Fire services, power-line inspectors and surveyors need a steady view from the air, with aircraft that get home after something breaks. A small maker wants to sell them a six-arm camera multirotor from its catalogue. Buyers bring it by van, ready it on a roadside or in short grass, and fly several sorties a day over people and equipment.

The camera is a bought zoom block, 44 × 64 × 46 mm with a 34 mm lens barrel and four M3 holes on a 26 mm square underneath. It must stay level while the aircraft leans. Buyers already own 44.4 V chargers.

The maker is a metalworking and plastics shop with two fitters. It has no equipment for carbon lay-up.

| Need | Target or limit |
|---|---|
| Volume | 100 a year |
| Camera payload | 0.3 kg |
| Supply | 44.4 V nominal, 3,650 W in hover |
| Take-off mass | 35 kg at most, for two people to lift |
| Hover time | at least 15 min |
| Full thrust | at least twice the weight |
| Failures | keeps flying without any one motor, one arm or one battery |
| Width over turning blades | 2.6 m at most |
| Largest piece when packed | 1,200 × 750 × 550 mm |
| Camera travel | pan 150° each way; tilt from 25° up to straight down; roll 25° each way; 100°/s in pan and tilt |
| Camera above flat ground | at least 40 mm |
| Touchdown | 0.8 m/s without damage |
| Battery change | under 3 min, no tools |
| Weather | −10 to 40 °C, a passing shower |
| Cost | parts and labour under €11,000; one-off tooling under €15,000 |

---

**1. Lift after a failure sizes the rotors**

I budget 26 kg, but the pieces and cables add up to about 30.8 kg, so I size on that: 302 N, or 50 N an arm. If an arm dies, the opposite one must idle to keep balance, and four arms lift about 75 N each.

- *Six single rotors.* The 2.6 m limit allows 820 mm propellers with 70 mm between tips. Even 3 kg lighter, four of them would lift 68 N each. At 0.040 N m per newton that takes 2.7 N m a motor, and an arm has no second rotor.
- *Two rotors on each arm, turning opposite ways.* With 711 mm propellers the upper one pulls 72 N at full speed, and the lower one, in its wash, 43 N. Twelve give 690 N, 2.3 times the weight.

I take the second. Hovering needs about 1 N m a motor at 2,550 rpm. With an arm dead it is about 1.55 N m, against 1.6 rated and 2.5 peak. Drive is direct, on two 6802 bearings a motor, sealed because shields alone would let rain in.

**2. Arms that do not ring at hover speed**

2,550 rpm is 42.5 Hz. The arm is a 60 mm square tube with a 1.35 mm wall (I = 181,700 mm⁴ with the corners taken as sharp), free for 478 mm at the middle pair, with a 1.7 kg pod.

- *Phenolic tube* (E about 8 GPa): 3EI/L³ = 40 N/mm, or 24 Hz. The rotors would run up through it on every flight.
- *Aluminium 6063-T6*: 344 N/mm, or about 70 Hz on a rigid root. Stress at 115 N is 115 × 478 × 30 / 181,700 = 9 MPa.

Aluminium wins, and the maker can work it.

**3. Arms that come off, leads included**

Arms hinged at the socket mouths, 322 mm out, would fold to 2 × (322 + 65) = 774 mm wide against the 750 allowed. Hinges closer in could fit, but would add play to a joint that must be stiff. So each arm slides out of a 64 mm square socket. A collar and jaw press a tongue in the socket's floor against the tube, and one M4 bolt pins it. A plug in the arm's inner end mates blind, so nobody handles connectors. The arm sits 87 mm deep, and 135 mm at the front, where the skin crosses on a slant.

**4. Two decks that work as one beam**

The sockets lie between two 1.5 mm aluminium decks, 65.5 mm apart at mid-thickness. A middle arm at full thrust puts 115 × 553 / 65.5 = 970 N into each, about 10 MPa over a socket's width. Sockets are bonded to both decks as well as held by pillars. The long bay walls are of the same sheet, so heat moves walls and decks alike. Short ribs are phenolic.

**5. Batteries from the tail**

A top hatch would need a large hole through the canopy and the upper deck, which carries the arms. I use a drawer between the bay walls instead, with 0.5 mm play a side. Its two 15 Ah packs sit at the tail and balance the camera. A latch and two thumb screws hold it, and its connector mates blind.

Each pack has its own 175 A fuse and leads. Hover takes 82 A, so one pack can carry it. Each of the twelve speed controllers has its own fused outlet.

The power board feeds every motor, and held by its corners alone it might ring near the blades' 85 Hz. So a fifth post holds its middle, on a strip across the deck's window. A bent bar under the strip runs between two corner posts. At 48EI/L³ = 48 × 69,000 × 490 / 163³ = 375 N/mm it is over six times as stiff as the board, which has about (2π × 85)² × 0.2 / 1,000 = 57 N/mm with 0.2 kg moving.

**6. Landing**

With the centre of mass near the arms' centre, the rear legs carry 573/735, or 78%, of a landing. I estimate 10 g at 0.8 m/s: 302 × 10 × 0.78 / 2 = 1,180 N a rear leg. Two thin decks alone would bend under that, so a brace takes each rear leg's push into the rib beside the middle socket. The rear legs are 6061-T6 tube: 1,180 × 94 / 912 = 122 MPa, half the 240 MPa at which it yields. Phenolic tube of the same size would spring about 4 mm further and ease the landing to 8 g, but at 940 × 94 / 912 = 97 MPa it would be near breaking. The front legs carry less, and are phenolic. All four stand in aluminium sockets, with rubber feet.

The front legs lean 36°. At 44° the lower front blades would pass them at only about 20 mm; now the gap is about 35 mm.

**7. A camera that floats**

Pan, tilt and roll axes meet at the centre of a 160 mm ball. Three equal hollow-shaft motors drive them directly. Taking the head's 1.2 kg at a mean radius of 70 mm, 120°/s in 0.1 s needs 0.12 N m, against 0.25 rated. Four dampers of 5 N/mm under about 1.3 kg give 20 Hz, well below hover speed. Steel pins end each axis.

**8. A skin without injection moulds**

Injection moulds for a 930 mm body would use up the tooling money. The canopy and hull are 1.2 mm ASA, formed over plugs. A side opening leaves the converter's fins and the radio in open air.

**How it is made**

- *Arms:* extruded on one die, sawn to two lengths, drilled in a jig.
- *Arm sockets, pod cores, legs, sleeves:* sawn from tube, so each keeps one section.
- *Decks, plates, brackets, tray:* laser-cut sheet, bent where needed; the lower deck's four shallow pockets for the leg posts are milled.
- *Hubs, caps, rings, pillars:* turned; each hub cap's pin and spigot are cut in one chucking, so the propeller runs true.
- *Yoke, ball halves, hatch, latch:* printed PA12, which needs no tooling at 100 a year.
- *Collars, camera cradle, electronics cases:* milled from solid.
- *Ribs and bulkhead:* routed from phenolic plate.
- *Feet:* moulded rubber.
- *Bought:* motors, propellers, controllers, packs, connectors, radio, camera, dampers, fasteners.

**Order of assembly**

1. Fit speed controllers and pillars to each pod core, bond it into its arm, and fit cap and plug; then add sleeve, motors, rings and upper hub.
2. Bond and screw the sockets to the lower deck; add walls, power board and wiring while the frame is open.
3. Add ribs, dampers, gimbal plate, leg posts and braces; close the upper deck on epoxy.
4. Slide in the arms, bolt and clamp them.
5. Fit the radio, hull and legs, then the camera head, built on the bench: four screws and four plugs.
6. Slide the drawer in, check motor directions and the stop circuit, and take it out again before fitting propellers.
7. Fit the canopy, propellers and drawer. With the aircraft tied down and everyone clear, run each rotor alone, and balance it on its own motor with foil on the propeller's root. Take the drawer out each time before touching a propeller.

For service, an arm comes off with one bolt and two clamp screws, and a leg with one cross screw. A rotor with a new propeller, hub or motor is balanced again.

**Check against the brief**

One need is missed, and holds up release: the weather.

| Target | Verdict |
|---|---|
| 100 a year | Not shown yet: no process needs a longer run, but the two fitters' hours for each aircraft have to be worked out |
| 0.3 kg camera | Met by calculation: 0.12 N m, against the gimbal motors' rated 0.25 |
| 44.4 V, 3,650 W | Voltage met; hover power to be tested, with no margin |
| 35 kg | Met: 30.8 kg, though well over my 26 kg budget |
| 15 min hover | To be tested: 1,332 Wh × 0.8 / 3,650 W = 17.5 min |
| Twice the weight | Met by calculation: 2.3 |
| One motor, arm or battery lost | To be tested; with an arm dead the motors have only 3% in hand, and excite a frame mode |
| 2.6 m width | Met: 2.31 m |
| Packed size | Met: body 1,005 × 673 × 484 mm, legs on |
| Camera travel | Met: pan 172°, tilt 32° up and 92° down, roll 32°; 120°/s in pan and tilt |
| 40 mm under camera | Met: 48 mm at the window's rim |
| 0.8 m/s touchdown | To be tested: at 10 g the rear legs reach 122 MPa, half their yield, but aluminium legs jolt the frame harder than phenolic ones would |
| Battery change | No tools needed; time to be tested |
| Weather | Not met yet, and to be tested: the power board has a gasketed cover and the motors sealed bearings, but rain can enter the side opening. It needs louvres, whose slope and spacing have to be worked out so that they shed rain and still pass the converter's heat; the model has none yet. The range of −10 to 40 °C is open too: the packs' capacity in the cold, and the heat of motors, speed controllers and converter on the hottest day, need a test |
| Cost | Not costed; formed skins, sawn tube and printed nylon serve it, but parts, labour and tooling (extrusion die, forming plugs, foot mould) must be priced before release |

Weak spots still to cure:

- I estimate the frame's nearest modes at 37 and 52 Hz, either side of hover. The rotors cross lower ones as they start, and a hard climb may reach the upper ones. With an arm dead they turn at 42.5 × √1.5 = 52 Hz, right on one. Smaller windows in the decks would lift both modes, and 15% puts the lower at 37 × 1.15 = 43 Hz, on hover; so each rotor is balanced on its own motor instead, and the first aircraft's sweep shows whether that is enough. If it isn't, the frame must be stiffened where that lifts the 52 Hz mode and leaves the 37 Hz one alone.
- A first aircraft needs a vibration sweep. It also has to show that the power board, with its middle post, rings well clear of the blades' 85 Hz, and of their 104 Hz with an arm dead.
- The lower front blades pass the front legs at about 35 mm. A strike could throw splinters at people, so a drop test has to show that a hard landing leaves them clear.

design.py (build123d, millimetres) builds the pieces and their assembly, and ends with product, the parts list, where each made piece names the folder of its shop programs. Its other words: bodies: what moves as one, the first standing still; joins: how the copies of a body hold; joints: a tree, each at 0 in the pose drawn; stops: copies that meet at the end of a range; cables: drawn only; order: each copy with the way it comes from, and how far; show: about six seconds of the product at work; yearly: how many are made in a year; spec: the ratings, loads, sizes and flows of such a product; drives: what moves each axis; tools: tool points with their payload; balances: it walks, flies, swims or balances. Part 1 of 4:

FILE: design.py
"""Six-arm camera multirotor with coaxial motor pods, a faceted fuselage, a battery drawer and a three-axis ball camera."""

import functools
import math

from build123d import *


# The nose points to -y. Heights are measured from the arms' centre plane.
ARM_HEIGHT = 285
LAMINATE = "phenolic laminate"
SHELL = "ASA"
ALLOY = "aluminium 6061-T6"
ARM_ALLOY, DECK_ALLOY = "aluminium 6063-T6", ALLOY

# ISO metric threads, all coarse but M7: pitch, tap drill, clearance hole
PITCH = {3: 0.5, 4: 0.7, 5: 0.8, 6: 1, 7: 0.75, 12: 1.75}
TAP_DRILL = {3: 2.5, 4: 3.3, 6: 5, 12: 10.2}
CLEAR = {3: 3.4, 4: 4.5, 6: 6.6}
SINK_D = 6.8  # countersink for ISO 10642 M3
INSERT_D, INSERT_L = 4, 6  # heat-set insert M3
CLINCH_HOLE = 4.2  # self-clinching nut M3

# Arms: bearing from +x, radius of the pod's axis, radius of the socket's mouth, socket length
SOCKET_L, FRONT_SOCKET_L = 150, 198
MIDDLE, REAR, FRONT = (800, 322, SOCKET_L), (850, 412, SOCKET_L), (885, 455, FRONT_SOCKET_L)
REAR_SWEEP, FRONT_SWEEP = 59, 55
ARMS = [(0, *MIDDLE), (REAR_SWEEP, *REAR), (180 - REAR_SWEEP, *REAR), (180, *MIDDLE), (180 + FRONT_SWEEP, *FRONT), (360 - FRONT_SWEEP, *FRONT)]
BLADE_ANGLES = [55, 168, 42, 8, 5, 0]
ARM, ARM_WALL, ARM_R = 60, 1.35, 3  # 0.2 a side in the socket, 0.15 of glue round the core
ARM_END, ARM_SEAT = 54, 63  # the tube stops so far short of the pod's axis, and of its socket's inner end
ARM_BOLT, ARM_BOLT_SIDES = (45, 18), [1, -1, 1, -1, -1, 1]  # behind the mouth, and off centre on the side that is clear of the skin
SOCKET, SOCKET_WALL, SOCKET_R = 64, 1.8, 4
SLIT_W, SLIT_L, SLIT_Y, SLIT_DEEP = 6, 75, 27.5, 4  # two slits make a tongue of the socket's floor
ROOT_PINS = [(x, y) for x in (13, 58) for y in (-20, 20)]  # from the socket's inner end
PILLAR_D, PILLAR_HOLE, PILLAR_THREAD = 7, 7.1, 12
COLLAR, COLLAR_BORE, COLLAR_L, COLLAR_BACK = 72, 64.2, 24, 6
COLLAR_PAD, COLLAR_FOOT, COLLAR_FILLET = (40, 3), -31, 4.1
BARREL_D, BARREL_H, BARREL_X, BARREL_THREAD = 11, 30, 37.5, 12
JAW, JAW_SCREWS = (88, 20, 5), [(-BARREL_X, 0), (BARREL_X, 0)]  # 750 N a screw at 0.6 N m
ARM_PLUG, ARM_NOSE, ARM_PLUG_Z = (30, 18, 22), (26, 14, 13), -17  # width, height and length; below the arm's axis as its key
ROOT_SOCKET_L, ROOT_SCREWS, ROOT_SCREW_ROOM = 24, [(44, -8), (44, 8)], 7
ARM_CAP_L, ARM_CAP_T = 12, 2.5
TIE, TIE_LOOP, TIE_BACK = (3.6, 1.2), (12, 18), 8  # section; the loop's width, and its top below the arms' plane; its place behind the socket

# Pods: x points away from the fuselage; the lower motor mirrors the upper one
CORE, CORE_WALL, CORE_R, CORE_SPAN = 57, 1.5, 3, (-116, 52)
CORE_WINDOW = (64, 46, 5)
POD_PINS = [(x, y) for x in (-45, 45) for y in (-19, 19)]
ESC, ESC_SCREW_X = (62, 12, 32), 24
PLATE, PLATE_DISC, PLATE_T = (104, 56, 6), 68, 2.5
PHASE_PLUG, PHASE_NOSE, PHASE_HOLE, PHASE_Y, PHASE_PITCH = (22, 14, 9), (18, 8, 8), 21, 48, 7
MOTOR_D, MOTOR_H, MOTOR_PCD, BELL_PCD, PILOT_D, PILOT_H = 87, 27, 36, 30, 15, 3  # 8110 outrunner
MOTOR_BEARING, MOTOR_BEARING_Z = (15, 24, 5), (2, 16)  # 6802
MOTOR_Z = CORE / 2 + PLATE_T
HUB_Z = MOTOR_Z + MOTOR_H
SLEEVE_D, SLEEVE_WALL, SLEEVE_SPAN, SLEEVE_HOLE = 130, 1.2, (-46, 50), (60.8, 3.4)
UPPER_STANDOFF, LOWER_STANDOFF, RING_FLOOR = 20, 40, 2
UPPER_FLOOR, LOWER_FLOOR = MOTOR_Z + UPPER_STANDOFF, -MOTOR_Z - LOWER_STANDOFF
RING_R, SPIGOT_R, RING_TOP, RING_BOTTOM = 64.5, 63.65, 68, -78
# Turned outlines as (radius, height), outside then inside, each from the bottom up
UPPER_RING = ([(SPIGOT_R - 0.5, 45), (SPIGOT_R, 45.5), (SPIGOT_R, SLEEVE_SPAN[1]), (RING_R, SLEEVE_SPAN[1]), (RING_R, RING_TOP - 0.4), (RING_R - 0.4, RING_TOP)],
              [(62, 45), (62, UPPER_FLOOR), (44.5, UPPER_FLOOR), (44.5, UPPER_FLOOR + RING_FLOOR), (62.5, UPPER_FLOOR + RING_FLOOR), (62.5, RING_TOP)])
LOWER_RING = ([(59, RING_BOTTOM), (60, -77), (60, -68), (56, -68), (56, -63), (RING_R, -49), (RING_R, SLEEVE_SPAN[0]), (SPIGOT_R, SLEEVE_SPAN[0]), (SPIGOT_R, -41.5), (SPIGOT_R - 0.5, -41)],
              [(58, RING_BOTTOM), (58, LOWER_FLOOR - RING_FLOOR), (30, LOWER_FLOOR - RING_FLOOR), (30, LOWER_FLOOR), (54.2, LOWER_FLOOR), (54.2, -62.5), (62, -49.5), (62, -41)])
RING_GROOVE, RING_GROOVES = (1, 0.4), (55, 59, 63)
RING_NOTCH, RING_NOTCH_R = (16, 10.5), 65  # four notches in the lower flange: diameter and height, and where their centres lie
UPPER_VENTS = (9, [(53.5, a + b) for a in (0, 180) for b in (0, 45, 67.5, 90, 112.5, 135)])  # diameter, then radius and angle
LOWER_VENTS = (16, [(42, a + b) for a in (0, 180) for b in (0, 55, 90, 125)])
# Hubs stand on the bell at z = 0. A propeller is centred by the bell's pilot, the hub's bore, the cap's spigot and its pin.
HUB_R, HUB_H, HUB_FLOOR, ROOT_W, ROOT_T = 39, 56, 3, 22, 10
HUB_BORE_R, LOWER_BORE_R, CAP_SPIGOT, CAP_PIN = 31.5, 26.5, 2.5, 8
PIN_PLAY, SPIGOT_PLAY = 0.02, 0.04  # a side
CAP_GAP = 0.3  # the cap stands off the hub, so that it clamps the root
ROOT_SLOT = ROOT_T + CAP_SPIGOT - CAP_GAP
HUB_PILOT = [(PILOT_D / 2 + 0.3, 0), (PILOT_D / 2, 0.3), (PILOT_D / 2, HUB_FLOOR)]
UPPER_HUB = ([(28.5, 0), (29, 0.5), (29, 15), (30, 16), (30, 25), (32, 27), (32, 38), (HUB_R - 1, 40), (HUB_R, 41), (HUB_R, HUB_H)],
             [*HUB_PILOT, (27, HUB_FLOOR), (27, 27), (29.5, 30), (29.5, 39), (HUB_BORE_R, 41), (HUB_BORE_R, HUB_H - 0.3), (HUB_BORE_R + 0.3, HUB_H)])
CAP_PCD, CAP_T, CAP_BORE, CAP_THREAD = 70, 5, (6, 3), 8
CAP_TOP = [(HUB_R, 0), (HUB_R, CAP_T - 0.5), (HUB_R - 0.5, CAP_T), (23, CAP_T), (22, CAP_T + 1), (4, CAP_T + 1), (4, 9.5), (3.5, 10), (0, 10)]
FLUTE_D, FLUTE_DEEP, FLUTE_L = 8, 1, 18
LOWER_HUB_R, LOWER_HUB_H, LOWER_CAP_T, LOWER_FLANGE = 28, 43, 2, (43, 23, 25)  # the flange's radius, and where it begins and ends
LOWER_SEAT = (20.5, LOWER_HUB_H - ROOT_SLOT)  # inner radius and height of the ledge that backs the propeller's boss round its screws
LOWER_HUB = ([(21.5, 0), (22, 0.5), (22, 18), (27, LOWER_FLANGE[1]), LOWER_FLANGE[:2], LOWER_FLANGE[::2], (LOWER_HUB_R, LOWER_FLANGE[2]), (LOWER_HUB_R, LOWER_HUB_H)],
             [*HUB_PILOT, (LOWER_SEAT[0], HUB_FLOOR), LOWER_SEAT, (LOWER_BORE_R, LOWER_SEAT[1]), (LOWER_BORE_R, LOWER_HUB_H - 0.3), (LOWER_BORE_R + 0.3, LOWER_HUB_H)])
FLOOR_HOLE_D, FLOOR_HOLE_PCD = 11, 29  # four holes lighten the lower hub's floor, which only centres it
LOWER_CAP_TOP = [(LOWER_HUB_R, 0), (LOWER_HUB_R, 1), (LOWER_HUB_R - 1, LOWER_CAP_T), (9, LOWER_CAP_T), (9, 14), (8, 15), (0, 15)]
# 28 x 9.2 inch propeller: chords at even steps from root to tip, and the thickness at both ends
PROP_PITCH, PROP_BOSS, PROP_BORE, BLADE_SPAN, BLADE_T = 234, 44, 10, (44, 356), (9, 1.2)
CHORDS = [20, 30, 52, 69, 77, 78, 75, 70, 63, 55, 46, 36, 24, 8]

# Fuselage: half the outline at the seam, the roof's side view, and three points on each slanted facet
SEAM, SEAM_GAP, SKIN, SKIN_R = 35, 0.5, 1.2, 5
DECK_T, WEB_T, HULL_POST = 1.5, 2.5, 36  # decks and bay walls are one sheet; bulkhead and ribs, which leads pass, are laminate
DECK_TOP = SOCKET / 2 + DECK_T
BELLY = -DECK_TOP - HULL_POST - SKIN
NOSE, TAIL = -575, 355
PLAN = [(0, NOSE), (160, NOSE), (190, -535), (255, -60), (255, 110), (190, 315), (135, TAIL), (0, TAIL)]
CANOPY_DRAFT, HULL_DRAFT = 4, 10
ROOF, CROWN = [(NOSE, 46), (-250, 216), (215, 138), (TAIL, 60)], 450
SHOULDERS = [((160, NOSE, 50), (209, -400, 85), (135, -360, 158)), ((209, -400, 85), (252, -60, 78), (112, -200, 203)),
             ((252, -60, 78), (252, 110, 78), (130, 100, 160)), ((252, 110, 72), (188, 315, 56), (140, 215, 138))]
CHINS = [((*PLAN[0], SEAM), (*PLAN[1], SEAM), (150, -490, BELLY)), ((*PLAN[1], SEAM), (*PLAN[2], SEAM), (150, -490, BELLY))]
OPENING_TILT, OPENING_R = 35, 9  # the side opening is cut from this far off upright
OPENING = [(86, -442, 115), (138, -484, 92), (185, -442, 82), (212, -300, 86), (231, 11, 90), (150, 152, 143), (120, -8, 176), (85, -167, 200)]
RIM_W, RIM_LIP, RIM_T, RIM_GLUE = 6, 2, 1.8, 0.2  # the rim is bought edge trim
NOTCH, HATCH_W = SOCKET + 2, 236
BRACKETS = [(2, 0.14), (2, 0.8), (4, 0.3)]  # wall of PLAN and the share along it
BRACKET, BRACKET_T, BRACKET_NUT, BRACKET_SCREWS = (22, 26, 22), 2, 13, [(-15, -7), (-15, 7)]
NOSE_SEAM, NOSE_SEAM_SLOPE = (280, 1.5, 0.4), 17  # the panel line across the nose lies where the roof climbs at this angle
NOSE_POST_X, NOSE_POST_SLOPE, NOSE_POST_D = 62, 19.5, 14  # the screws by the line stand inboard of the opening

# Inside the fuselage
LOWER_DECK = [(96, -503), (178, -462), (188, -430), (166, -388), (166, -312), (214, -262), (240, -59), (240, 107), (177, 305), (130, 340)]
UPPER_DECK = [(96, -503), (192, -486), (252, -60), (252, 109), (187, 313), (134, 352)]
# The windows leave the rims between the sockets whole: these hold the arms sideways against the rotors' unbalance
LOWER_WINDOW_PAIRS = [(48, -79, 80, 84), (48, 103, 80, 120), (49, 254, 72, 116), (144, 120, 72, 152), (131, 0, 44, 46), (147, -114, 78, 140),
                      (52, -153, 88, 28), (93, -239, 54, 96), (97, -413, 70, 62)]
POWER_Y, POWER_WINDOW = -235, (122, 140)
LOWER_WINDOWS = [(s * x, y, w, h) for x, y, w, h in LOWER_WINDOW_PAIRS for s in (-1, 1)] + [(0, -271, 92, 58), (0, -204, 92, 48), (0, -344, 128, 62), (-108, -342, 68, 60), (90, -343, 32, 58)]
UPPER_WINDOW_PAIRS = [(141, 0, 64, 46), (186, -304, 44, 50), (178, -382, 32, 52), (106, -441, 68, 86)]
UPPER_WINDOWS = ([(s * x, y, w, h) for x, y, w, h in UPPER_WINDOW_PAIRS for s in (-1, 1)]
                 + [(0, POWER_Y, *POWER_WINDOW), (0, -432, 106, 122), (0, -81, 180, 80), (0, 125, 180, 138), (0, 292, 172, 68)]
                 + [(-107, -352, 68, 70), (-101, -246, 48, 96), (-165, -166, 66, 52), (-154, -88, 92, 88), (-146, 125, 76, 162)]
                 + [(101, -222, 48, 54), (155, -170, 86, 42), (139, -102, 62, 56), (145, 63, 74, 38), (154, 153, 92, 102)])
HULL_POSTS = [(s * x, y) for s in (-1, 1) for x, y in ((100, -455), (195, -135), (188, 178))]
DECK_PILLARS = [(s * x, y) for s in (-1, 1) for x, y in ((84, -494), (78, -303))]
BAY_X, BAY_SPAN, BAY_TABS, TAB = 101.25, (-126, 326), (-80, 90, 285), 24
BULKHEAD_Y, BULKHEAD_W, BULKHEAD_TABS = -129.25, 206, (-70, 70)
TAB_PLAY, ROUTER_D = 0.3, 2.5
# Ribs bonded into both decks carry the legs' and arms' shear to the bay walls: length and tabs, then centre and bearing of the left-hand ones
SHORT_RIB, SIDE_RIB, RIB_NOTCH = (130, (-10, 45)), (196, (-64, 66)), (-41, 26, 17)
RIB_Y = (SOCKET + WEB_T) / 2 + 0.1
SHORT_RIBS, SIDE_RIBS = [(169, RIB_Y, 0), (169, -RIB_Y, 0), (152, -347, -90)], [(208, -136, -90)]
LATCH, LATCH_AT, LATCH_INSERT = 12, (110, 334), 10
RUNNER_T, RUNNER_TAPE = 2, 0.5  # the runners sit on foam tape, which lets the decks grow with heat
RUNNER_H = RUNNER_T + RUNNER_TAPE
CATCH_Y, DRAWER_OUT = 317, 335  # the latch's tooth holds the drawer at home, and again so far out
LEAF_W, LEAF_T, LEAF_FOOT, LEAF_SPAN, LEAF_SCREWS = 24, 5, 8, (-112, -82, 49), [(-6.6, -89), (6.6, -89)]  # along the leaf: its foot's two ends, and the thumb's tab
TOOTH, TOOTH_RAMP, TOOTH_SLOT, TOOTH_GUIDE, LEAF_NOTCH = (8, 10, DECK_T + RUNNER_H + 1.5), (7, 3), (12, 12, 1), (11.6, 10.6, 1.4), (32, 48)
TRAY_W, TRAY_SPAN, TRAY_H, TRAY_T = 200, (-89.5, 340), 58.5, 1.5
TRAY_Y, TRAY_Z = sum(TRAY_SPAN) / 2, -SOCKET / 2 + RUNNER_H
RUNNER, RUNNERS, TOP_RUNNERS = (7, 420), [(-93.5, TRAY_Y), (0, 95), (93.5, TRAY_Y)], [(-96.5, TRAY_Y), (96.5, TRAY_Y)]
GUIDE, GUIDE_TAPER, GUIDE_SCREWS = (24, 18), (5, 4), [(-3, -18), (-3, 18)]  # the drawer's nose leads it in from 5 aside and 4 high or low
GRIP, GRIP_BAR = (111, 48), (9, 10)  # room for a bare hand in the hatch's handle
BOW_SPAN, BOW_H, BOW_D, BOW_Y = 120, 52, 8, 56
PACK, PACK_X, PACK_STOP = (92, 228, 54), 48, (80, 20, 4)
PACK_Y = TRAY_SPAN[1] - TRAY_T - PACK_STOP[2] - PACK[1] / 2  # at the tail the packs balance the camera
STRAP_W, STRAP_T, STRAP_DIP, STRAPS_Y = 25, 1.5, 58, (-64, 64)
MAT, MATS_Y = (80, 28, STRAP_T), (-98, -30, 30, 98)
# Each pack's plus, signal and minus leads run side by side, from its plug to the power board
PLUS_X, SIGNAL_X, MINUS_X, LEAD_Z, LEAD_SLOT = 8, 17, 26, -14, (66, 13)
PACK_PLUG, PACK_SOCKET_Y, PACK_SOCKET_SCREWS = (32, 28, 26, 24), -8, (6, 17)
FUSE, FUSE_FOOT, FUSE_Y, FUSE_SCREWS = (30, 48, 24), (40, 6), -52, [(-15, 0), (15, 0)]
MAIN_PLUG, MAIN_PIN, MAIN_SCREWS = (72, 50), (8, 20), [(-24, 12), (24, 12)]
HATCH_SCREWS = [(x, z) for x in (-60, 60) for z in (-2, 22)]
HATCH_BOSS, THUMB_L = 11, 20
POWER_BOARD, POWER_HOLES, POWER_T, BOARD_T, BOARD_LIFT = (124, 130), [(x, y) for x in (-56, 56) for y in (-59, 59)], 3.2, 1.6, 5
POWER_POSTS = [*POWER_HOLES, (0, 0)]  # the fifth post keeps the board's middle from ringing
BOARD_BAR, BOARD_BAR_X = (16, 12, 178, 1.5), 9  # foot, upright, length and thickness; its holes' distance from the heel
ARM_ROWS = [(48, -4), (48, 26), (-48, 26), (-48, -4), (-48, -34), (48, -34)]  # on the power board, in the arms' order
OUTLETS = [(x, y + step) for x, y in ARM_ROWS for step in (9, -1.5)]  # one for each speed controller
SIGNAL_HEADERS = [(x, y - 11) for x, y in ARM_ROWS]
MAIN_LUGS, SERVICE_PLUG = [(s * x, y) for x, y in ((PLUS_X, 30), (MINUS_X, 50)) for s in (1, -1)], (34, -57)
CONTROL_HEADER, STOP_HEADER, BUTTON_HEADER, PACK_HEADERS = (-18, -57), (-40, -57), (44, 58), [(44, 47), (-44, 47)]
BOARD_R, XT60_PITCH, XT60_PIN, XT30_PITCH, XT30_PIN, TERMINAL_PITCH, TERMINAL_PIN, TERMINAL_ROWS = 4, 7.2, 4.5, 5, 2.7, 2.54, 1.5, 5
XT60, XT30, HEADER, TERMINAL = (15.6, 8.2, 8, 16), (10.2, 5.2, 6, 10), (10, 5.8, 10), (13, 7)
LUG_T, LUG_BARREL, LUG_REACH, BOOT_T = 2, (10, 16), 14, 1.3
COVER, COVER_POST, COVER_BOSS, GASKET_W, GASKET_T = (138, 156, 2), 55, 4.4, 6, 3  # the gasket is squeezed to 2.1
COVER_RIB, COVER_RIB_PITCH = (1.6, 4), 29
GROMMET, GROMMETS_AT = (25, 16, 29), [(100, -368), (128, -337), (14, -350)]
MODULE_POST, MODULE_WALL, MODULE_R, MODULE_CORNER, MODULE_SCREW = 30, 2, 3, (11, 6.5), 4.5
MODULE_Z = DECK_TOP + MODULE_POST
SMALL_GROMMET = (16, 10.5, 20.5)
CONTROLLER, CONTROLLER_AT, PAD_T = (46, 84, 22), (-25, 8), 3
GNSS_AT, GNSS_SCREWS, GNSS_FLOOR = (-63, -400), [(0, -18), (0, 18)], 4  # in the nose, far from the battery's current
RECEIVER_AT, STOP_AT, BUTTON_AT = (-20, 226), (-110, -165), (185, -100)
RECEIVER, AERIAL, AERIALS_AT = (26, 47, 15), (40, 60, 6), [(134, -270), (50, -337)]

# The silver video radio and the finned converter
RADIO, RADIO_AT, RADIO_FRONT, RADIO_LID = (90, 176, 57), (105, -200), 6, 3
RADIO_POSTS = [(x, y) for x in (-28, 28) for y in (-60, 60)]
SPLITTER_AT, SPLITTER_REACH = (23, 40), 49  # across and up the radio's front; out to its two sockets
RADIO_LEAD = (44, 14)  # along and up the inner side
CONVERTER, CONVERTER_AT, SINK_H = (92, 208, 24), (108, 14), 34
CONVERTER_BOARD, CONVERTER_POSTS = (76, 176), [(-30, -45), (-30, 30), (30, -78), (30, 78)]
CONVERTER_LEADS, CONVERTER_LEAD_Z = (-62, -28, 10, 50), 13.5  # 44 V in, 12 V radio, 12 V gimbal, 5 V
BLOCK, BLOCK_X, GAP_PAD, GAP_PAD_AT = (9.8, 10.2, 12), -31, (24, 100), (4, 9)
FINS, FIN_T, FIN_GAP, FIN_ROOT, SINK_BORE = 5, 3.5, 11, 10, 6
FIN_SLOTS = [-CONVERTER[1] / 2 + FIN_T + FIN_GAP / 2 + k * (FIN_T + FIN_GAP) for k in range(FINS)]
SINK_ROOMS = [(MODULE_WALL - CONVERTER[1] / 2, FIN_ROOT - 2.5), (FIN_SLOTS[-1] + FIN_GAP / 2 + 3, SINK_H - 2)]  # where each begins, and its height

# Legs: where each meets the lower deck, its bearing from +x and its lean from upright
# Left and right are alike, and all four feet stand on one floor
FRONT_LEG, REAR_LEG = ((160, -430), -61, 36), ((205, 68), 42, 32)
LEG_D, LEG_WALL, LEG_SOCKET_D, LEG_SOCKET_L, LEG_HEAD, LEG_PIN = 30, 1.5, 39, 88, 27, 68
LEG_SEAT = [(15.6, -LEG_SOCKET_L), (15.1, 0.5 - LEG_SOCKET_L), (15.1, -LEG_HEAD), (0, -LEG_HEAD)]
LEG_POST, LEG_POST_WALL, LEG_POST_OFF, LEG_POST_SUNK, LEG_THREAD, LEG_PLATE = 25, 2, 3, 0.6, 12, (28, 2.5)
LEG_SCREWS = [(LEG_POST_OFF + x, y) for x in (-8.3, 8.3) for y in (-8.3, 8.3)]
LEG_BRACE, LEG_BRACE_T = (20, 47, 62), 1  # its flange on the rib, its web out to the post, and its height
FOOT_D, FOOT_NECK, FOOT_FLOOR = 54, (35, 44), 2

# Camera gimbal, about the ball's centre
BALL_AT, BALL_R, BALL_WALL, BALL_FLAT, BALL_FACE = (0, -435, -155), 80, 2.4, 71, 72
GIMBAL_D, GIMBAL_H, GIMBAL_PCD, GIMBAL_BORE, GIMBAL_PILOT = 50, 22, 38, 9, (14, 2)  # 4310 hollow-shaft motor
GIMBAL_BEARING, GIMBAL_BEARING_Z = (12, 18, 4), (2, 12)  # 6701
DAMPER, DAMPER_THREAD, DAMPER_X = 20, 7, 48  # the gimbal floats at about 20 Hz, under the rotors' 42
GIMBAL_PLATE, GIMBAL_PLATE_T, DRIVER, DRIVER_Y = (116, -58, 98), 2, (60, 36, 14), 78
PAN_TOP = -SOCKET / 2 + DAMPER - BALL_AT[2]
NECK_TOP, NECK_D, NECK_STEP, BELLY_HOLE, DECK_HOLE = PAN_TOP - GIMBAL_H, 76, 92, 88, 80
YOKE_IN, YOKE_OUT, YOKE_W, DUCT = 81.5, 90, 38, (83.2, 88.4, 14)
DRUM_D, DRUM_SPAN, DRUM_WALL, YOKE_FLOOR = 66, (72, 96), 2, 4
SIDE_CAP = ([(34.6, -12), (35, -11.6), (35, 2), (34, 3)], [(33.7, -12), (33.2, -11.5), (33.2, 0), (CLEAR[3] / 2, 0), (CLEAR[3] / 2, 1.3), (SINK_D / 2, 3)])
CRADLE_IN, CRADLE_T, CRADLE_H, CRADLE_NOSE, CRADLE_BOSS = 46, 4, 40, 20, 10
TRUNNION = ([(24.5, 0), (25, 0.5), (25, 6), (8.75, 6), (8.75, 15), (7.48, 15), (7.48, 25.5), (7, 26)], [(6.75, 0), (6.75, 1), (5, 1), (5, 26)])
CRADLE_BORE, CRADLE_SHOULDER = 24.04, 21.5  # one 6802 bearing, bonded against a shoulder; the trunnion floats 1 in it
PAN_RANGE, TILT_RANGE, ROLL_RANGE = 172, (-32, 92), 32  # each ends on a pin
DOWEL, PAN_PIN, ROLL_PIN, DOWEL_TIGHT, BOND_GAP = (3, 8), (3, 30), (4, 30), 0.02, 0.1  # pressed into metal, bonded into nylon
PAN_BOSS, PAN_PIN_BEARING, PAN_STOP_HEAD, TILT_PIN_R = (9, 128), 135, 5.5, 28.5  # the boss's diameter and top
LEAD_GROOVE, DRUM_PLUG, DRUM_PLUG_Z, DRIVER_PLUG, DRIVER_PLUGS_X = (6, 3), (8, 12, 12), 18, (7, 4, 4), (0, 9, -9, 18)
BUSH = (10, 8.4, 13)  # hole, bore and flange of the cable bushes
SHELL_SCREWS, SHELL_MOUNTS = [(0, 54), (-32, -50), (32, -50)], (-34, 34)
BEZEL_HOLE = 62.4
BEZEL = ([(30.5, -14), (31, -13.5), (31, 0), (34.5, 0), (34.5, 1.5), (33.5, 2.5)], [(21.2, -14), (21.2, -11.5), (18, -11.5), (18, -9), (27.5, -1), (30, -1), (30, 2.5)])
WINDOW = (42, 2)
CAMERA, CAMERA_BACK, LENS = (44, 64, 46), 18, (34, 9)  # zoom block
CAMERA_SCREWS, CAMERA_BRACKET = [(x, y) for x in (-13, 13) for y in (-22, 4)], (44, 30, 20, 2)

LOW = (Align.CENTER, Align.CENTER, Align.MIN)
HIGH = (Align.CENTER, Align.CENTER, Align.MAX)
FLIP = Rot(180, 0, 0)


def polar(radius, angle):
    return radius * math.cos(math.radians(angle)), radius * math.sin(math.radians(angle))


def bolt_circle(diameter, count=4, start=45):
    return [polar(diameter / 2, start + 360 * k / count) for k in range(count)]


def facing(at, way):
    """A place at a point whose z axis is the given way."""
    return Plane(at, z_dir=way).location


def mirrored(half):
    return half + [(-x, y) for x, y in half[::-1]]


def on(points, z=0):
    return [Pos(x, y, z) for x, y in points]


def drill(places, d, depth):
    """Holes that go in along -z of each place."""
    with Locations(*places):
        Cylinder(d / 2, depth, align=HIGH, mode=Mode.SUBTRACT)


def tap(places, d, depth):
    """Blind threads, drilled three pitches deeper."""
    core, deep = TAP_DRILL[d] / 2, depth + 3 * PITCH[d]
    drill(places, d, depth)
    drill(places, 2 * core, deep)
    with Locations(*[p * Pos(0, 0, -deep) for p in places]):
        Cone(0, core, core * math.tan(math.radians(20)), align=HIGH, mode=Mode.SUBTRACT)


def turned(outside, inside=()):
    with BuildPart() as piece:
        with BuildSketch(Plane.XZ):
            Polygon(*outside, *inside[::-1], align=None)
        revolve(axis=Axis.Z)
    return piece.part


def box_tube(size, wall, radius, start, end, plane=Plane.YZ):
    with BuildPart() as tube:
        with BuildSketch(plane.offset(start)):
            RectangleRounded(size, size, radius)
            RectangleRounded(size - 2 * wall, size - 2 * wall, radius - wall, mode=Mode.SUBTRACT)
        extrude(amount=end - start)
    return tube.part


# ---------------------------------------------------------------- shells

OPENING_PLANE = Plane.XY.rotated((0, OPENING_TILT, 0))


def facet(a, b, c):
    normal = (Vector(b) - Vector(a)).cross(Vector(c) - Vector(a))
    return Plane(a, z_dir=normal if normal.dot(Vector(a) - Vector(0, 0, SEAM)) > 0 else -normal)


def wall_normal(k):
    (x0, y0), (x1, y1) = PLAN[k], PLAN[k + 1]
    return Vector(y1 - y0, x0 - x1).normalized()


@functools.cache
def faceted(upper):
    """The canopy's or hull's sharp block, one edge radius inside the skin."""
    lean = math.tan(math.radians(CANOPY_DRAFT if upper else -HULL_DRAFT))
    planes = [Plane((*PLAN[k], SEAM), z_dir=wall_normal(k) + Vector(0, 0, lean)) for k in range(0 if upper else 2, len(PLAN) - 1)]
    planes += [facet(*points) for points in (SHOULDERS if upper else CHINS)]
    planes += [Plane((-p.origin.X, p.origin.Y, p.origin.Z), z_dir=(-p.z_dir.X, p.z_dir.Y, p.z_dir.Z)) for p in planes if abs(p.z_dir.X) > 1e-6]
    with BuildPart() as block:
        if upper:
            ahead = Vector(ROOF[0]) + (Vector(ROOF[0]) - Vector(ROOF[1])) * 0.4
            with BuildSketch(Plane.YZ) as side:
                Polygon((ahead.X, ahead.Y), (TAIL + 45, ahead.Y), *ROOF[:0:-1], align=None)
                offset(amount=-SKIN_R, kind=Kind.INTERSECTION)
                fillet(side.vertices().sort_by(Axis.Y)[-1], CROWN)
            extrude(amount=300, both=True)
        else:
            with Locations((0, (NOSE + TAIL) / 2, BELLY + SKIN_R)):
                Box(600, 1100, 150, align=LOW)
        for plane in planes:
            split(bisect_by=plane.offset(-SKIN_R), keep=Keep.BOTTOM)
    return block.part


@functools.cache
def skin(upper, out=0, past=-SEAM_GAP / 2):
    """All that lies within the canopy's or hull's outer face, grown by out and carried on past the seam."""
    with BuildPart() as body:
        add(faceted(upper))
        offset(amount=SKIN_R + out, kind=Kind.ARC)
        split(bisect_by=Plane.XY.offset(SEAM - past if upper else SEAM + past), keep=Keep.TOP if upper else Keep.BOTTOM)
    return body.part


def opening(grow=0):
    with BuildSketch() as outline:
        Polygon(*[tuple(OPENING_PLANE.to_local_coords(Vector(p)))[:2] for p in OPENING], align=None)
        fillet(outline.vertices(), OPENING_R)
        if grow:
            offset(amount=grow)
    return outline.sketch


def bracket_places():
    """The heel of each canopy bracket, on the upper deck against the skin; x points outward."""
    places, inset = [], SKIN / math.cos(math.radians(CANOPY_DRAFT)) - (SEAM - DECK_TOP) * math.tan(math.radians(CANOPY_DRAFT))
    for side in (1, -1):
        for k, share in BRACKETS:
            n = wall_normal(k)
            p = Vector(PLAN[k]) + (Vector(PLAN[k + 1]) - Vector(PLAN[k])) * share - n * inset
            places.append(Plane((side * p.X, p.Y, DECK_TOP), x_dir=(side * n.X, n.Y, 0), z_dir=(0, 0, 1)).location)
    return places


BRACKET_FACE = Rot(0, 90 - CANOPY_DRAFT, 0) * Pos(-BRACKET_NUT, 0, 0)  # on the upright's outer face, at its nut


def on_crown(x, slope):
    """A place on the canopy's outer face, where its crown climbs at an angle; z points out."""
    front, back = (math.degrees(math.atan2(z1 - z0, y1 - y0)) for (y0, z0), (y1, z1) in zip(ROOF, ROOF[1:3]))
    radius, mean = CROWN + SKIN_R, (front + back) / 2
    centre = Pos(x, *ROOF[1]) * Rot(mean, 0, 0) * Pos(0, 0, -radius / math.cos(math.radians(front - mean)))
    return centre * Rot(slope - mean, 0, 0) * Pos(0, 0, radius)


NOSE_SCREWS = [on_crown(s * NOSE_POST_X, NOSE_POST_SLOPE) for s in (1, -1)]
NOSE_SEATS = [(place * Pos(0, 0, -SKIN - 0.05)).position for place in NOSE_SCREWS]  # a flat top meets the hollow skin at its rim
NOSE_POSTS, NOSE_POST_H = [Pos(seat.X, seat.Y, DECK_TOP) for seat in NOSE_SEATS], NOSE_SEATS[0].Z - DECK_TOP
NOSE_POST_TOP = Pos(0, 0, NOSE_POST_H) * Rot(NOSE_POST_SLOPE, 0, 0)
NOSE_SEAM_FLOOR = on_crown(0, NOSE_SEAM_SLOPE).position - Vector(0, 0, NOSE_SEAM[2])


def canopy_screws():
    return [heel * BRACKET_FACE * Pos(0, 0, SKIN) for heel in bracket_places()] + NOSE_SCREWS


def leg_places():
    """Each leg's top under the lower deck, x along its bearing, and its lean: front legs first."""
    return [(Pos(s * x, y, -DECK_TOP) * Rot(0, 0, bearing if s > 0 else 180 - bearing), lean) for (x, y), bearing, lean in (FRONT_LEG, REAR_LEG) for s in (1, -1)]


def make_canopy():
    with BuildPart() as canopy:
        add(skin(True))
        add(skin(True, -SKIN, 5), mode=Mode.SUBTRACT)
        with BuildSketch(OPENING_PLANE):
            add(opening())
        extrude(amount=400, mode=Mode.SUBTRACT)
        with Locations(NOSE_SEAM_FLOOR):
            Box(*NOSE_SEAM[:2], 2, align=LOW, mode=Mode.SUBTRACT)
        drill([p * Pos(0, 0, 1) for p in canopy_screws()], CLEAR[3], 4)
    return canopy.part


def make_opening_rim():
    """Angle trim from the roll: one leg sticks on the canopy, and the other drops through the opening."""
    with BuildPart() as skin_room:
        with BuildSketch(OPENING_PLANE):
            add(opening(RIM_W + 1))
            add(opening(-RIM_GLUE), mode=Mode.SUBTRACT)
        extrude(amount=400)
        add(skin(True, RIM_GLUE, 5), mode=Mode.INTERSECT)
    with BuildPart() as rim:
        with BuildSketch(OPENING_PLANE):
            add(opening(RIM_W))
            add(opening(-RIM_LIP), mode=Mode.SUBTRACT)
        extrude(amount=400)
        add(skin(True, RIM_GLUE + RIM_T), mode=Mode.INTERSECT)
        add(skin(True, -2 * SKIN, 5), mode=Mode.SUBTRACT)
        add(skin_room.part, mode=Mode.SUBTRACT)
    return rim.part


def make_hull():
    with BuildPart() as hull:
        add(skin(False))
        add(skin(False, -SKIN, 5), mode=Mode.SUBTRACT)
        with BuildSketch(Plane.XY.offset(-NOTCH / 2)):
            with Locations(*[Rot(0, 0, bearing) * Pos(mouth - 50, 0) for bearing, _, mouth, _ in ARMS]):
                Rectangle(200, NOTCH)
            with Locations((0, TAIL)):
                Rectangle(HATCH_W + 1, 60)
        extrude(amount=80, mode=Mode.SUBTRACT)
        with Locations((0, TAIL, -LEAF_NOTCH[1])):
            Box(LEAF_NOTCH[0], 60, 30, align=LOW, mode=Mode.SUBTRACT)  # for the latch's tab
        drill(on([BALL_AT[:2]], BELLY + 3), BELLY_HOLE, 5)
        drill(on(HULL_POSTS, BELLY + 3), CLEAR[4], 5)
        drill([top * Rot(0, -lean, 0) for top, lean in leg_places()], LEG_SOCKET_D + 3, 100)
    return hull.part


def angle_bracket(foot, upright, width, thickness, bend):
    """Sheet bent up through an angle at the y axis, at an inner radius of one thickness; the foot lies along -x on z = 0."""
    along = Vector(*polar(1, bend))
    inward = Vector(-along.Y, along.X) * thickness
    heel = Vector(-thickness * math.tan(math.radians(bend / 2)), thickness)
    with BuildPart() as bracket:
        with BuildSketch(Plane.XZ) as section:
            Polygon((-foot, 0), (0, 0), along * upright, along * upright + inward, heel, (-foot, thickness), align=None)
            fillet(section.vertices().sort_by_distance(heel)[0], thickness)
            fillet(section.vertices().sort_by_distance((0, 0))[0], 2 * thickness)
        extrude(amount=width / 2, both=True)
    return bracket.part


def make_canopy_bracket():
    with BuildPart() as bracket:
        add(angle_bracket(BRACKET[0], BRACKET[2], BRACKET[1], BRACKET_T, 90 + CANOPY_DRAFT))
        drill([BRACKET_FACE, *on(BRACKET_SCREWS, BRACKET_T)], CLINCH_HOLE, BRACKET_T)
    return bracket.part


def make_nose_post():
    with BuildPart() as post:
        Cylinder(NOSE_POST_D / 2, NOSE_POST_H + 10, align=LOW)
        split(bisect_by=Plane(NOSE_POST_TOP), keep=Keep.BOTTOM)
        drill([NOSE_POST_TOP, FLIP], INSERT_D, INSERT_L + 1.5)
    return post.part


# ---------------------------------------------------------------- frame

def root_places():
    """The inner end of each arm socket; x points outward."""
    return [Rot(0, 0, bearing) * Pos(mouth - length, 0, 0) for bearing, _, mouth, length in ARMS]


def flat(places):
    return [(p.position.X, p.position.Y) for p in places]


def mouth_places():
    return [Rot(0, 0, bearing) * Pos(mouth, 0, 0) for bearing, _, mouth, _ in ARMS]


def rib_places(left):
    """The middle of each rib, on both sides; x lies along it."""
    return [Pos(s * x, y) * Rot(0, 0, bearing if s > 0 else 180 - bearing) for s in (1, -1) for x, y, bearing in left]


ARM_BOLT_HOLES = flat(mouth * Pos(-ARM_BOLT[0], s * ARM_BOLT[1]) for mouth, s in zip(mouth_places(), ARM_BOLT_SIDES))
TIE_HOLES = flat(root * Pos(-TIE_BACK, s * (TIE_LOOP[0] + TIE[1]) / 2) for root in root_places() for s in (1, -1))
ROOT_HOLES = flat(root * pin for root in root_places() for pin in on(ROOT_PINS))
ROOT_SCREW_HOLES = flat(root * screw for root in root_places() for screw in on(ROOT_SCREWS))
LEG_HOLES = flat(top * screw for top, _ in leg_places() for screw in on(LEG_SCREWS))
LEG_POST_SEATS = [Pos(0, 0, DECK_TOP + DECK_T) * top * Pos(LEG_POST_OFF, 0) for top, _ in leg_places()]  # on the lower deck's upper face
LEAF_HOLES = [(x, CATCH_Y + y) for x, y in LEAF_SCREWS]
GNSS_HOLES = [(GNSS_AT[0] + x, GNSS_AT[1] + y) for x, y in GNSS_SCREWS]
LATCH_HOLES = [(s * LATCH_AT[0], LATCH_AT[1]) for s in (1, -1)]
DAMPERS = [(x, y) for x in (-DAMPER_X, DAMPER_X) for y in (-DAMPER_X, DAMPER_X)]
DAMPER_HOLES = [(x, BALL_AT[1] + y) for x, y in DAMPERS]
BOARD_HOLES = [(x, POWER_Y + y) for x, y in POWER_POSTS]
MODULE_HOLES = [(at[0] + x, at[1] + y) for at, posts in ((RADIO_AT, RADIO_POSTS), (CONVERTER_AT, CONVERTER_POSTS)) for x, y in posts]
BRACKET_HOLES = flat(b * screw for b in bracket_places() for screw in on(BRACKET_SCREWS))
BAY_SLOTS = [Pos(s * BAY_X, y) * Rot(0, 0, 90) for s in (1, -1) for y in BAY_TABS]
TAB_SLOTS = ([Pos(x, BULKHEAD_Y) for x in BULKHEAD_TABS]
             + [rib * Pos(x, 0) for (_, tabs), left in ((SHORT_RIB, SHORT_RIBS), (SIDE_RIB, SIDE_RIBS)) for rib in rib_places(left) for x in tabs])
FRAME_HOLES = ROOT_HOLES + DECK_PILLARS + LATCH_HOLES
LOWER_DECK_HOLES = {CLEAR[4]: FRAME_HOLES + LEG_HOLES + HULL_POSTS + DAMPER_HOLES + TIE_HOLES, CLEAR[3]: BOARD_HOLES + LEAF_HOLES, ROOT_SCREW_ROOM: ROOT_SCREW_HOLES}
UPPER_DECK_HOLES = {CLEAR[4]: FRAME_HOLES + LEG_HOLES + ARM_BOLT_HOLES + GNSS_HOLES, CLEAR[3]: MODULE_HOLES + BRACKET_HOLES + flat(NOSE_POSTS), 7.2: [BUTTON_AT]}


def deck(outline, windows, holes, bores, tongues=False):
    with BuildPart() as plate:
        with BuildSketch() as plan:
            Polygon(*mirrored(outline), align=None)
            fillet(plan.vertices(), 6)
            if tongues:  # they cover the sockets out to the collars
                with Locations(*[Rot(0, 0, bearing) * Pos(mouth - COLLAR_BACK - COLLAR_L - 1, 0) for bearing, _, mouth, _ in ARMS]):
                    RectangleRounded(130, SOCKET, 2, align=(Align.MAX, Align.CENTER))
                edges = plan.edges().filter_by(GeomType.LINE)
                fillet([v for v in plan.vertices() if sum(v.distance_to(e) < 1e-4 for e in edges) == 2], 1.5)
            for x, y, w, h in windows:
                with Locations((x, y)):
                    RectangleRounded(w, h, 12, mode=Mode.SUBTRACT)
            for slots, thickness in ((BAY_SLOTS, DECK_T), (TAB_SLOTS, WEB_T)):
                with Locations(*slots):
                    SlotCenterToCenter(TAB + TAB_PLAY, thickness + TAB_PLAY, mode=Mode.SUBTRACT)
        extrude(amount=DECK_T)
        for d, points in [*holes.items(), *bores]:
            drill(on(points, DECK_T), d, DECK_T)
    return plate.part


def leg_post_pocket():
    with BuildSketch() as pocket:
        RectangleRounded(LEG_POST + 0.2, LEG_POST + 0.2, 3.1)
    return pocket.sketch


def make_lower_deck():
    with BuildPart() as plate:
        add(deck(LOWER_DECK, LOWER_WINDOWS, LOWER_DECK_HOLES, [(DECK_HOLE, [BALL_AT[:2]]), (GROMMET[0], GROMMETS_AT[1:2])]))
        with BuildSketch():
            with Locations((0, CATCH_Y)):
                RectangleRounded(*TOOTH_GUIDE)  # backs the latch's tooth
        extrude(amount=DECK_T, mode=Mode.SUBTRACT)
        with BuildSketch(*[Plane(seat) for seat in LEG_POST_SEATS]):
            add(leg_post_pocket())
        extrude(amount=-LEG_POST_SUNK, mode=Mode.SUBTRACT)
    return plate.part


def make_upper_deck():
    return deck(UPPER_DECK, UPPER_WINDOWS, UPPER_DECK_HOLES, [(GROMMET[0], GROMMETS_AT)], tongues=True)

def web(span, tabs, windows, holes=(), thickness=WEB_T):
    """A wall that stands between the decks on tabs; y is up."""
    with BuildPart() as wall:
        with BuildSketch():
            with Locations((sum(span) / 2, 0)):
                Rectangle(span[1] - span[0], SOCKET)
            with Locations(*[(x, 0) for x in tabs]):
                Rectangle(TAB, 2 * DECK_TOP - 0.4)
            with Locations(*[(x + s * (TAB / 2 + ROUTER_D * 0.6), t * SOCKET / 2) for x in tabs for s in (-1, 1) for t in (-1, 1)]):
                Circle(ROUTER_D * 0.6, mode=Mode.SUBTRACT)  # reliefs at the tabs' roots
            for x, y, w, h, r in windows:
                with Locations((x, y)):
                    RectangleRounded(w, h, r, mode=Mode.SUBTRACT)
        extrude(amount=thickness)
        if holes:
            drill(on(holes, thickness), CLEAR[3], thickness)
    return wall.part


def make_bay_wall():
    return web(BAY_SPAN, BAY_TABS, [(x, 0, 72, 42, 12) for x in (-76, 12, 100, 188, 276)], thickness=DECK_T)


def make_bulkhead():
    return web((-BULKHEAD_W / 2, BULKHEAD_W / 2), BULKHEAD_TABS, [(0, LEAD_Z, *LEAD_SLOT, 6), (-70, 0, 44, 36, 12), (70, 0, 44, 36, 12)], MAIN_SCREWS)


def make_short_rib():
    """Its notch straddles the arms' looms."""
    (length, tabs), (x, width, height) = SHORT_RIB, RIB_NOTCH
    return web((-length / 2, length / 2), tabs, [(x, -SOCKET / 2, width, 2 * height, 5), (18, 0, 44, 28, 12)])


def make_side_rib():
    length, tabs = SIDE_RIB
    return web((-length / 2, length / 2), tabs, [(x, 0, 44, 28, 12) for x in (-62, 0, 62)])


def make_runner():
    with BuildPart() as runner:
        Box(*RUNNER, RUNNER_T, align=LOW)
    return runner.part


def pillar(length):
    with BuildPart() as post:
        Cylinder(PILLAR_D / 2, length, align=LOW)
        chamfer(post.edges().filter_by(GeomType.CIRCLE), 0.3)
        tap([Pos(0, 0, length), FLIP], 4, PILLAR_THREAD)
    return post.part


def make_deck_pillar():
    return pillar(SOCKET)


def make_pod_pillar():
    return pillar(CORE)


def make_hull_post():
    return pillar(HULL_POST)


def make_latch_post():
    with BuildPart() as post:
        Box(LATCH, LATCH, SOCKET, align=LOW)
        tap([Pos(0, 0, SOCKET), FLIP], 4, PILLAR_THREAD)
        drill([facing((0, LATCH / 2, SOCKET / 2), (0, 1, 0))], 6, LATCH)
    return post.part


# ---------------------------------------------------------------- arms

def arm_length(arm):
    pod, mouth, length = arm
    return pod - ARM_END - (mouth - length + ARM_SEAT)


def arm_hole(arm):
    return Pos(arm[2] - ARM_SEAT - ARM_BOLT[0], ARM_BOLT[1], ARM / 2)


def arm_tube(arm):
    """Turned over, it suits a bolt on the other side."""
    with BuildPart() as tube:
        add(box_tube(ARM, ARM_WALL, ARM_R, 0, arm_length(arm)))
        drill([arm_hole(arm)], CLEAR[4], ARM)
    return tube.part


def make_arm():
    return arm_tube(MIDDLE)


def make_rear_arm():
    return arm_tube(REAR)


def make_front_arm():
    return arm_tube(FRONT)


def make_arm_cap():
    """Shuts the tube's inner end and carries the arm's plug; z lies along the arm and y is up."""
    with BuildPart() as cap:
        with BuildSketch():
            RectangleRounded(CORE, CORE, ARM_R - ARM_WALL)
        extrude(amount=ARM_CAP_L)
        chamfer(cap.edges().group_by(Axis.Z)[-1], 0.5)
        with Locations((0, 0, ARM_CAP_T)):
            Box(CORE - 2 * CORE_WALL, CORE - 2 * CORE_WALL, ARM_CAP_L, align=LOW, mode=Mode.SUBTRACT)
        with BuildSketch():
            with Locations((0, ARM_PLUG_Z)):
                RectangleRounded(ARM_PLUG[0] + 0.2, ARM_PLUG[1] + 0.2, 2.1)
        extrude(amount=ARM_CAP_T, mode=Mode.SUBTRACT)
    return cap.part


def make_arm_plug():
    with BuildPart() as plug:
        add(block(ARM_PLUG))
        with BuildSketch():
            RectangleRounded(*ARM_NOSE[:2], 2)
        extrude(amount=-ARM_NOSE[2])
        chamfer(plug.edges().group_by(Axis.Z)[0], 1)
    return plug.part


ROOT_FLOOR = SOCKET_WALL - SOCKET / 2 - ARM_PLUG_Z  # the socket's floor, from the contacts' axis
ROOT_SOCKET_HOLES = [facing((y, ROOT_FLOOR, x - ARM_SEAT), (0, -1, 0)) for x, y in ROOT_SCREWS]


def make_root_socket():
    """The live half, on the socket's floor: the arm plugs into it as it slides home, and stops 1 short of its face."""
    with BuildPart() as body:
        with BuildSketch(Plane.XY.offset(-1)):
            with Locations((0, ROOT_FLOOR)):
                Rectangle(ARM_PLUG[0], ARM_PLUG[1] / 2 - ROOT_FLOOR, align=(Align.CENTER, Align.MIN))
        extrude(amount=-ROOT_SOCKET_L)
        with BuildSketch(Plane.XY.offset(-1)):
            RectangleRounded(ARM_NOSE[0] + 0.4, ARM_NOSE[1] + 0.4, 2.2)
        extrude(amount=-ARM_NOSE[2], mode=Mode.SUBTRACT)
        drill(ROOT_SOCKET_HOLES, 3, 5.5)
    return body.part


def socket_bolts(length):
    """Both sides are drilled, for a left or a right arm."""
    return [(length - ARM_BOLT[0], s * ARM_BOLT[1]) for s in (1, -1)]


def socket(length):
    with BuildPart() as tube:
        add(box_tube(SOCKET, SOCKET_WALL, SOCKET_R, 0, length))
        drill(on(ROOT_PINS, SOCKET / 2), PILLAR_HOLE, SOCKET)
        drill(on(socket_bolts(length), SOCKET / 2), CLEAR[4], SOCKET)
        drill([p * FLIP for p in on(ROOT_SCREWS, -SOCKET / 2)], CLEAR[3], SOCKET_WALL)
        with BuildSketch(Plane.XY.offset(-SOCKET / 2)):
            with Locations((length, SLIT_Y), (length, -SLIT_Y)):
                SlotOverall(2 * SLIT_L, SLIT_W)
        extrude(amount=SLIT_DEEP, mode=Mode.SUBTRACT)
    return tube.part


def make_arm_socket():
    return socket(SOCKET_L)


def make_front_socket():
    return socket(FRONT_SOCKET_L)


def collar_section():
    """Seen along the arm: a stirrup with a pad on top and a lug on each leg."""
    reach = BARREL_X + BARREL_D / 2 + 0.5
    with BuildSketch() as section:
        with Locations((0, COLLAR / 2)):
            RectangleRounded(COLLAR, COLLAR + 20, 7, align=(Align.CENTER, Align.MAX))
            Trapezoid(COLLAR_PAD[0] + 10, COLLAR_PAD[1], 30, align=(Align.CENTER, Align.MIN))
        with Locations((0, COLLAR_FOOT)):
            Rectangle(2 * reach, BARREL_H, align=(Align.CENTER, Align.MIN))
            Rectangle(2 * reach, COLLAR, align=(Align.CENTER, Align.MAX), mode=Mode.SUBTRACT)
        fillet([v for v in section.vertices() if abs(v.X) < COLLAR / 2 - 8 and abs(v.Y - COLLAR / 2) < 0.01
                or abs(v.X) < COLLAR / 2 + 0.01 and abs(v.Y - COLLAR_FOOT - BARREL_H) < 0.01], COLLAR_FILLET)
        add(collar_bore(), mode=Mode.SUBTRACT)
    return section.sketch


def collar_bore():
    with BuildSketch() as bore:
        with Locations((0, SOCKET / 2)):
            RectangleRounded(COLLAR_BORE, COLLAR + 4, COLLAR_FILLET, align=(Align.CENTER, Align.MAX))
    return bore.sketch


def collar_plan():
    """Seen from below: the lugs are rounded to barrels."""
    with BuildSketch() as plan:
        Rectangle(COLLAR + 0.2, COLLAR_L + 2)  # the cutter stays off the finished legs
        with Locations(*JAW_SCREWS):
            Circle(BARREL_D / 2)
        fillet([v for v in plan.vertices() if abs(v.X) < BARREL_X and abs(v.Y) < BARREL_D], COLLAR_FILLET)
    return plan.sketch


COLLAR_FEET = Plane.XZ.offset(-COLLAR_FOOT).location * Pos(0, COLLAR_L / 2)  # z points down


def make_collar():
    """With its jaw it presses the socket's tongue, and so the tube, up against the socket's roof; z lies along the arm and y is up."""
    with BuildPart() as collar:
        extrude(collar_section(), COLLAR_L, dir=(0, 0, 1))
        with BuildSketch(Plane(COLLAR_FEET).offset(1)):
            add(collar_plan())
        extrude(amount=-2 * COLLAR, mode=Mode.INTERSECT)
        tap([COLLAR_FEET * p for p in on(JAW_SCREWS)], 4, BARREL_THREAD)
    return collar.part


def make_jaw():
    with BuildPart() as jaw:
        with BuildSketch():
            SlotOverall(*JAW[:2])
        extrude(amount=JAW[2])
        drill(on(JAW_SCREWS, JAW[2]), CLEAR[4], JAW[2])
    return jaw.part


def make_cable_tie():
    """Holds an arm's loom down on the lower deck; it is fitted head down."""
    (width, thickness), (loop, low) = TIE, TIE_LOOP
    with BuildPart() as tie:
        with BuildSketch(Plane.YZ):
            with Locations((0, (DECK_TOP + low) / 2)):
                RectangleRounded(loop + 2 * thickness, DECK_TOP - low + 2 * thickness, thickness)
                Rectangle(loop, DECK_TOP - low, mode=Mode.SUBTRACT)
        extrude(amount=width / 2, both=True)
        with Locations((0, 0, DECK_TOP)):
            Box(6, 6, 4, align=LOW)
    return tie.part


# ---------------------------------------------------------------- pods

ESC_HOLES = [facing((x, s * CORE / 2, 0), (0, s, 0)) for s in (1, -1) for x in (-ESC_SCREW_X, ESC_SCREW_X)]
PHASE_HOLES = [facing((0, s * CORE / 2, 0), (0, s, 0)) for s in (1, -1)]


def make_pod_core():
    with BuildPart() as core:
        add(box_tube(CORE, CORE_WALL, CORE_R, *CORE_SPAN))
        with BuildSketch():
            RectangleRounded(*CORE_WINDOW)
        extrude(amount=CORE, both=True, mode=Mode.SUBTRACT)
        drill(on(POD_PINS, CORE / 2), PILLAR_HOLE, CORE)
        drill(ESC_HOLES, CLEAR[3], CORE_WALL)
        drill(PHASE_HOLES, PHASE_HOLE, CORE_WALL)
    return core.part


def make_motor_plate():
    with BuildPart() as plate:
        with BuildSketch():
            RectangleRounded(*PLATE)
            Circle(PLATE_DISC / 2)
            Circle(9, mode=Mode.SUBTRACT)
            with Locations((-36, 0), (36, 0)):
                Circle(10, mode=Mode.SUBTRACT)
        extrude(amount=PLATE_T)
        drill(on(POD_PINS + bolt_circle(MOTOR_PCD), PLATE_T), CLEAR[4], PLATE_T)
    return plate.part


def make_sleeve():
    with BuildPart() as sleeve:
        with BuildSketch(Plane.XY.offset(SLEEVE_SPAN[0])):
            Circle(SLEEVE_D / 2)
            Circle(SLEEVE_D / 2 - SLEEVE_WALL, mode=Mode.SUBTRACT)
        extrude(amount=SLEEVE_SPAN[1] - SLEEVE_SPAN[0])
        with BuildSketch(Plane.YZ):
            RectangleRounded(SLEEVE_HOLE[0], SLEEVE_HOLE[0], SLEEVE_HOLE[1])
        extrude(amount=-SLEEVE_D, mode=Mode.SUBTRACT)
    return sleeve.part


def end_ring(outline, floor_top, vents):
    with BuildPart() as ring:
        add(turned(*outline))
        drill(on(POD_PINS, floor_top), CLEAR[4], RING_FLOOR)
        drill(on([polar(*v) for v in vents[1]], floor_top), vents[0], RING_FLOOR)
    return ring.part


def make_upper_ring():
    width, depth = RING_GROOVE
    with BuildPart() as part:
        add(end_ring(UPPER_RING, UPPER_FLOOR + RING_FLOOR, UPPER_VENTS))
        with Locations(*[(0, 0, z) for z in RING_GROOVES]):
            add(ring(2 * (RING_R - depth), 2 * RING_R + 1, width), mode=Mode.SUBTRACT)
    return part.part


RING_NOTCHES = bolt_circle(2 * RING_NOTCH_R, 4, 0)


def make_lower_ring():
    with BuildPart() as part:
        add(end_ring(LOWER_RING, LOWER_FLOOR, LOWER_VENTS))
        drill([p * FLIP for p in on(RING_NOTCHES, RING_BOTTOM)], *RING_NOTCH)
    return part.part


CAP_SCREWS = bolt_circle(CAP_PCD, 6, 30)
FLOOR_HOLES = bolt_circle(FLOOR_HOLE_PCD, 4, 0)
FLUTES = bolt_circle(2 * (HUB_R - FLUTE_DEEP) + FLUTE_D, 6, 0)


def slotted_hub(outline):
    with BuildPart() as hub:
        add(turned(*outline))
        with Locations((0, 0, outline[0][-1][1])):
            Box(3 * HUB_R, ROOT_W + 0.2, ROOT_SLOT, align=HIGH, mode=Mode.SUBTRACT)  # drives the propeller's root
        drill(on(bolt_circle(BELL_PCD), HUB_FLOOR), CLEAR[4], HUB_FLOOR)
    return hub.part


def cap_underside(bore_r):
    """The pin for the propeller and the spigot for the hub, each with its lead-in."""
    pin, spigot, tip = PROP_BORE / 2 - PIN_PLAY, bore_r - SPIGOT_PLAY, -CAP_SPIGOT - CAP_PIN
    return [(0, tip), (pin - 0.5, tip), (pin, tip + 0.5), (pin, -CAP_SPIGOT), (spigot - 0.3, -CAP_SPIGOT), (spigot, 0.3 - CAP_SPIGOT), (spigot, 0)]


def make_upper_hub():
    with BuildPart() as hub:
        add(slotted_hub(UPPER_HUB))
        drill(on(FLUTES, HUB_H), FLUTE_D, FLUTE_L)
        tap(on(CAP_SCREWS, HUB_H), 3, CAP_THREAD + 1)
    return hub.part


def make_hub_cap():
    with BuildPart() as cap:
        add(turned(cap_underside(HUB_BORE_R) + CAP_TOP))
        drill(on(FLUTES, CAP_T), FLUTE_D, CAP_T)
        drill(on(CAP_SCREWS, CAP_T), CLEAR[3], CAP_T)
        drill(on(CAP_SCREWS, CAP_T), *CAP_BORE)
    return cap.part


def make_lower_hub():
    with BuildPart() as hub:
        add(slotted_hub(LOWER_HUB))
        drill(on(FLOOR_HOLES, HUB_FLOOR), FLOOR_HOLE_D, HUB_FLOOR)
    return hub.part


def make_lower_cap():
    """Four screws draw it, the propeller and the hub on to the bell."""
    with BuildPart() as cap:
        add(turned(cap_underside(LOWER_BORE_R) + LOWER_CAP_TOP))
        drill(on(bolt_circle(BELL_PCD), LOWER_CAP_T), CLEAR[4], LOWER_CAP_T + CAP_SPIGOT)
    return cap.part


def make_ccw_propeller():
    """It lifts when it turns anticlockwise seen from above."""
    with BuildPart() as blade:
        for k, chord in enumerate(CHORDS):
            radius, thickness = (root + (tip - root) * k / (len(CHORDS) - 1) for root, tip in (BLADE_SPAN, BLADE_T))
            twist = math.degrees(math.atan2(PROP_PITCH, 2 * math.pi * radius)) * math.tanh(k / 2)
            with BuildSketch(Plane.YZ.offset(radius)):
                with Locations((-(chord - CHORDS[0]) / 8, ROOT_T / 2)):
                    Ellipse(chord / 2, thickness / 2, rotation=twist)
        loft()
    with BuildPart() as prop:
        Cylinder(PROP_BOSS / 2, ROOT_T, align=LOW)
        Box(2 * BLADE_SPAN[0], ROOT_W, ROOT_T, align=LOW)
        with PolarLocations(0, 2):
            add(blade.part)
        drill([Pos(0, 0, ROOT_T)], PROP_BORE, ROOT_T)
        drill(on(bolt_circle(BELL_PCD), ROOT_T), CLEAR[4], ROOT_T)
    return prop.part


def make_cw_propeller():
    with BuildPart() as prop:
        add(make_ccw_propeller())
        mirror(about=Plane.XZ, mode=Mode.REPLACE)
    return prop.part


def make_motor_base():
    with BuildPart() as base:
        add(turned([(32, 0), (32, 2.5), (24, 2.5), (24, 6.5), (15, 6.5), (15, 12), (27, 12), (27, 15), (15, 15), (15, 21)],
                   [(12, 0), (12, 7), (10.8, 7), (10.8, 16), (12, 16), (12, 21)]))
        drill(on(bolt_circle(MOTOR_PCD), 6.5), 4, 6.5)
    return base.part


def windings(inner, outer, low, high, slots):
    with BuildPart() as stator:
        add(turned([(outer - 1.5, low), (outer - 1.5, low + 2.5), (outer, low + 2.5), (outer, high - 2.5), (outer - 1.5, high - 2.5), (outer - 1.5, high)], [(inner, low), (inner, high)]))
        with PolarLocations(inner + 3, slots):
            Box(outer, 1.2, 3 * high, align=(Align.MIN, Align.CENTER, Align.CENTER), mode=Mode.SUBTRACT)
    return stator.part


def make_motor_windings():
    return windings(27, 40.5, 6, 21, 36)
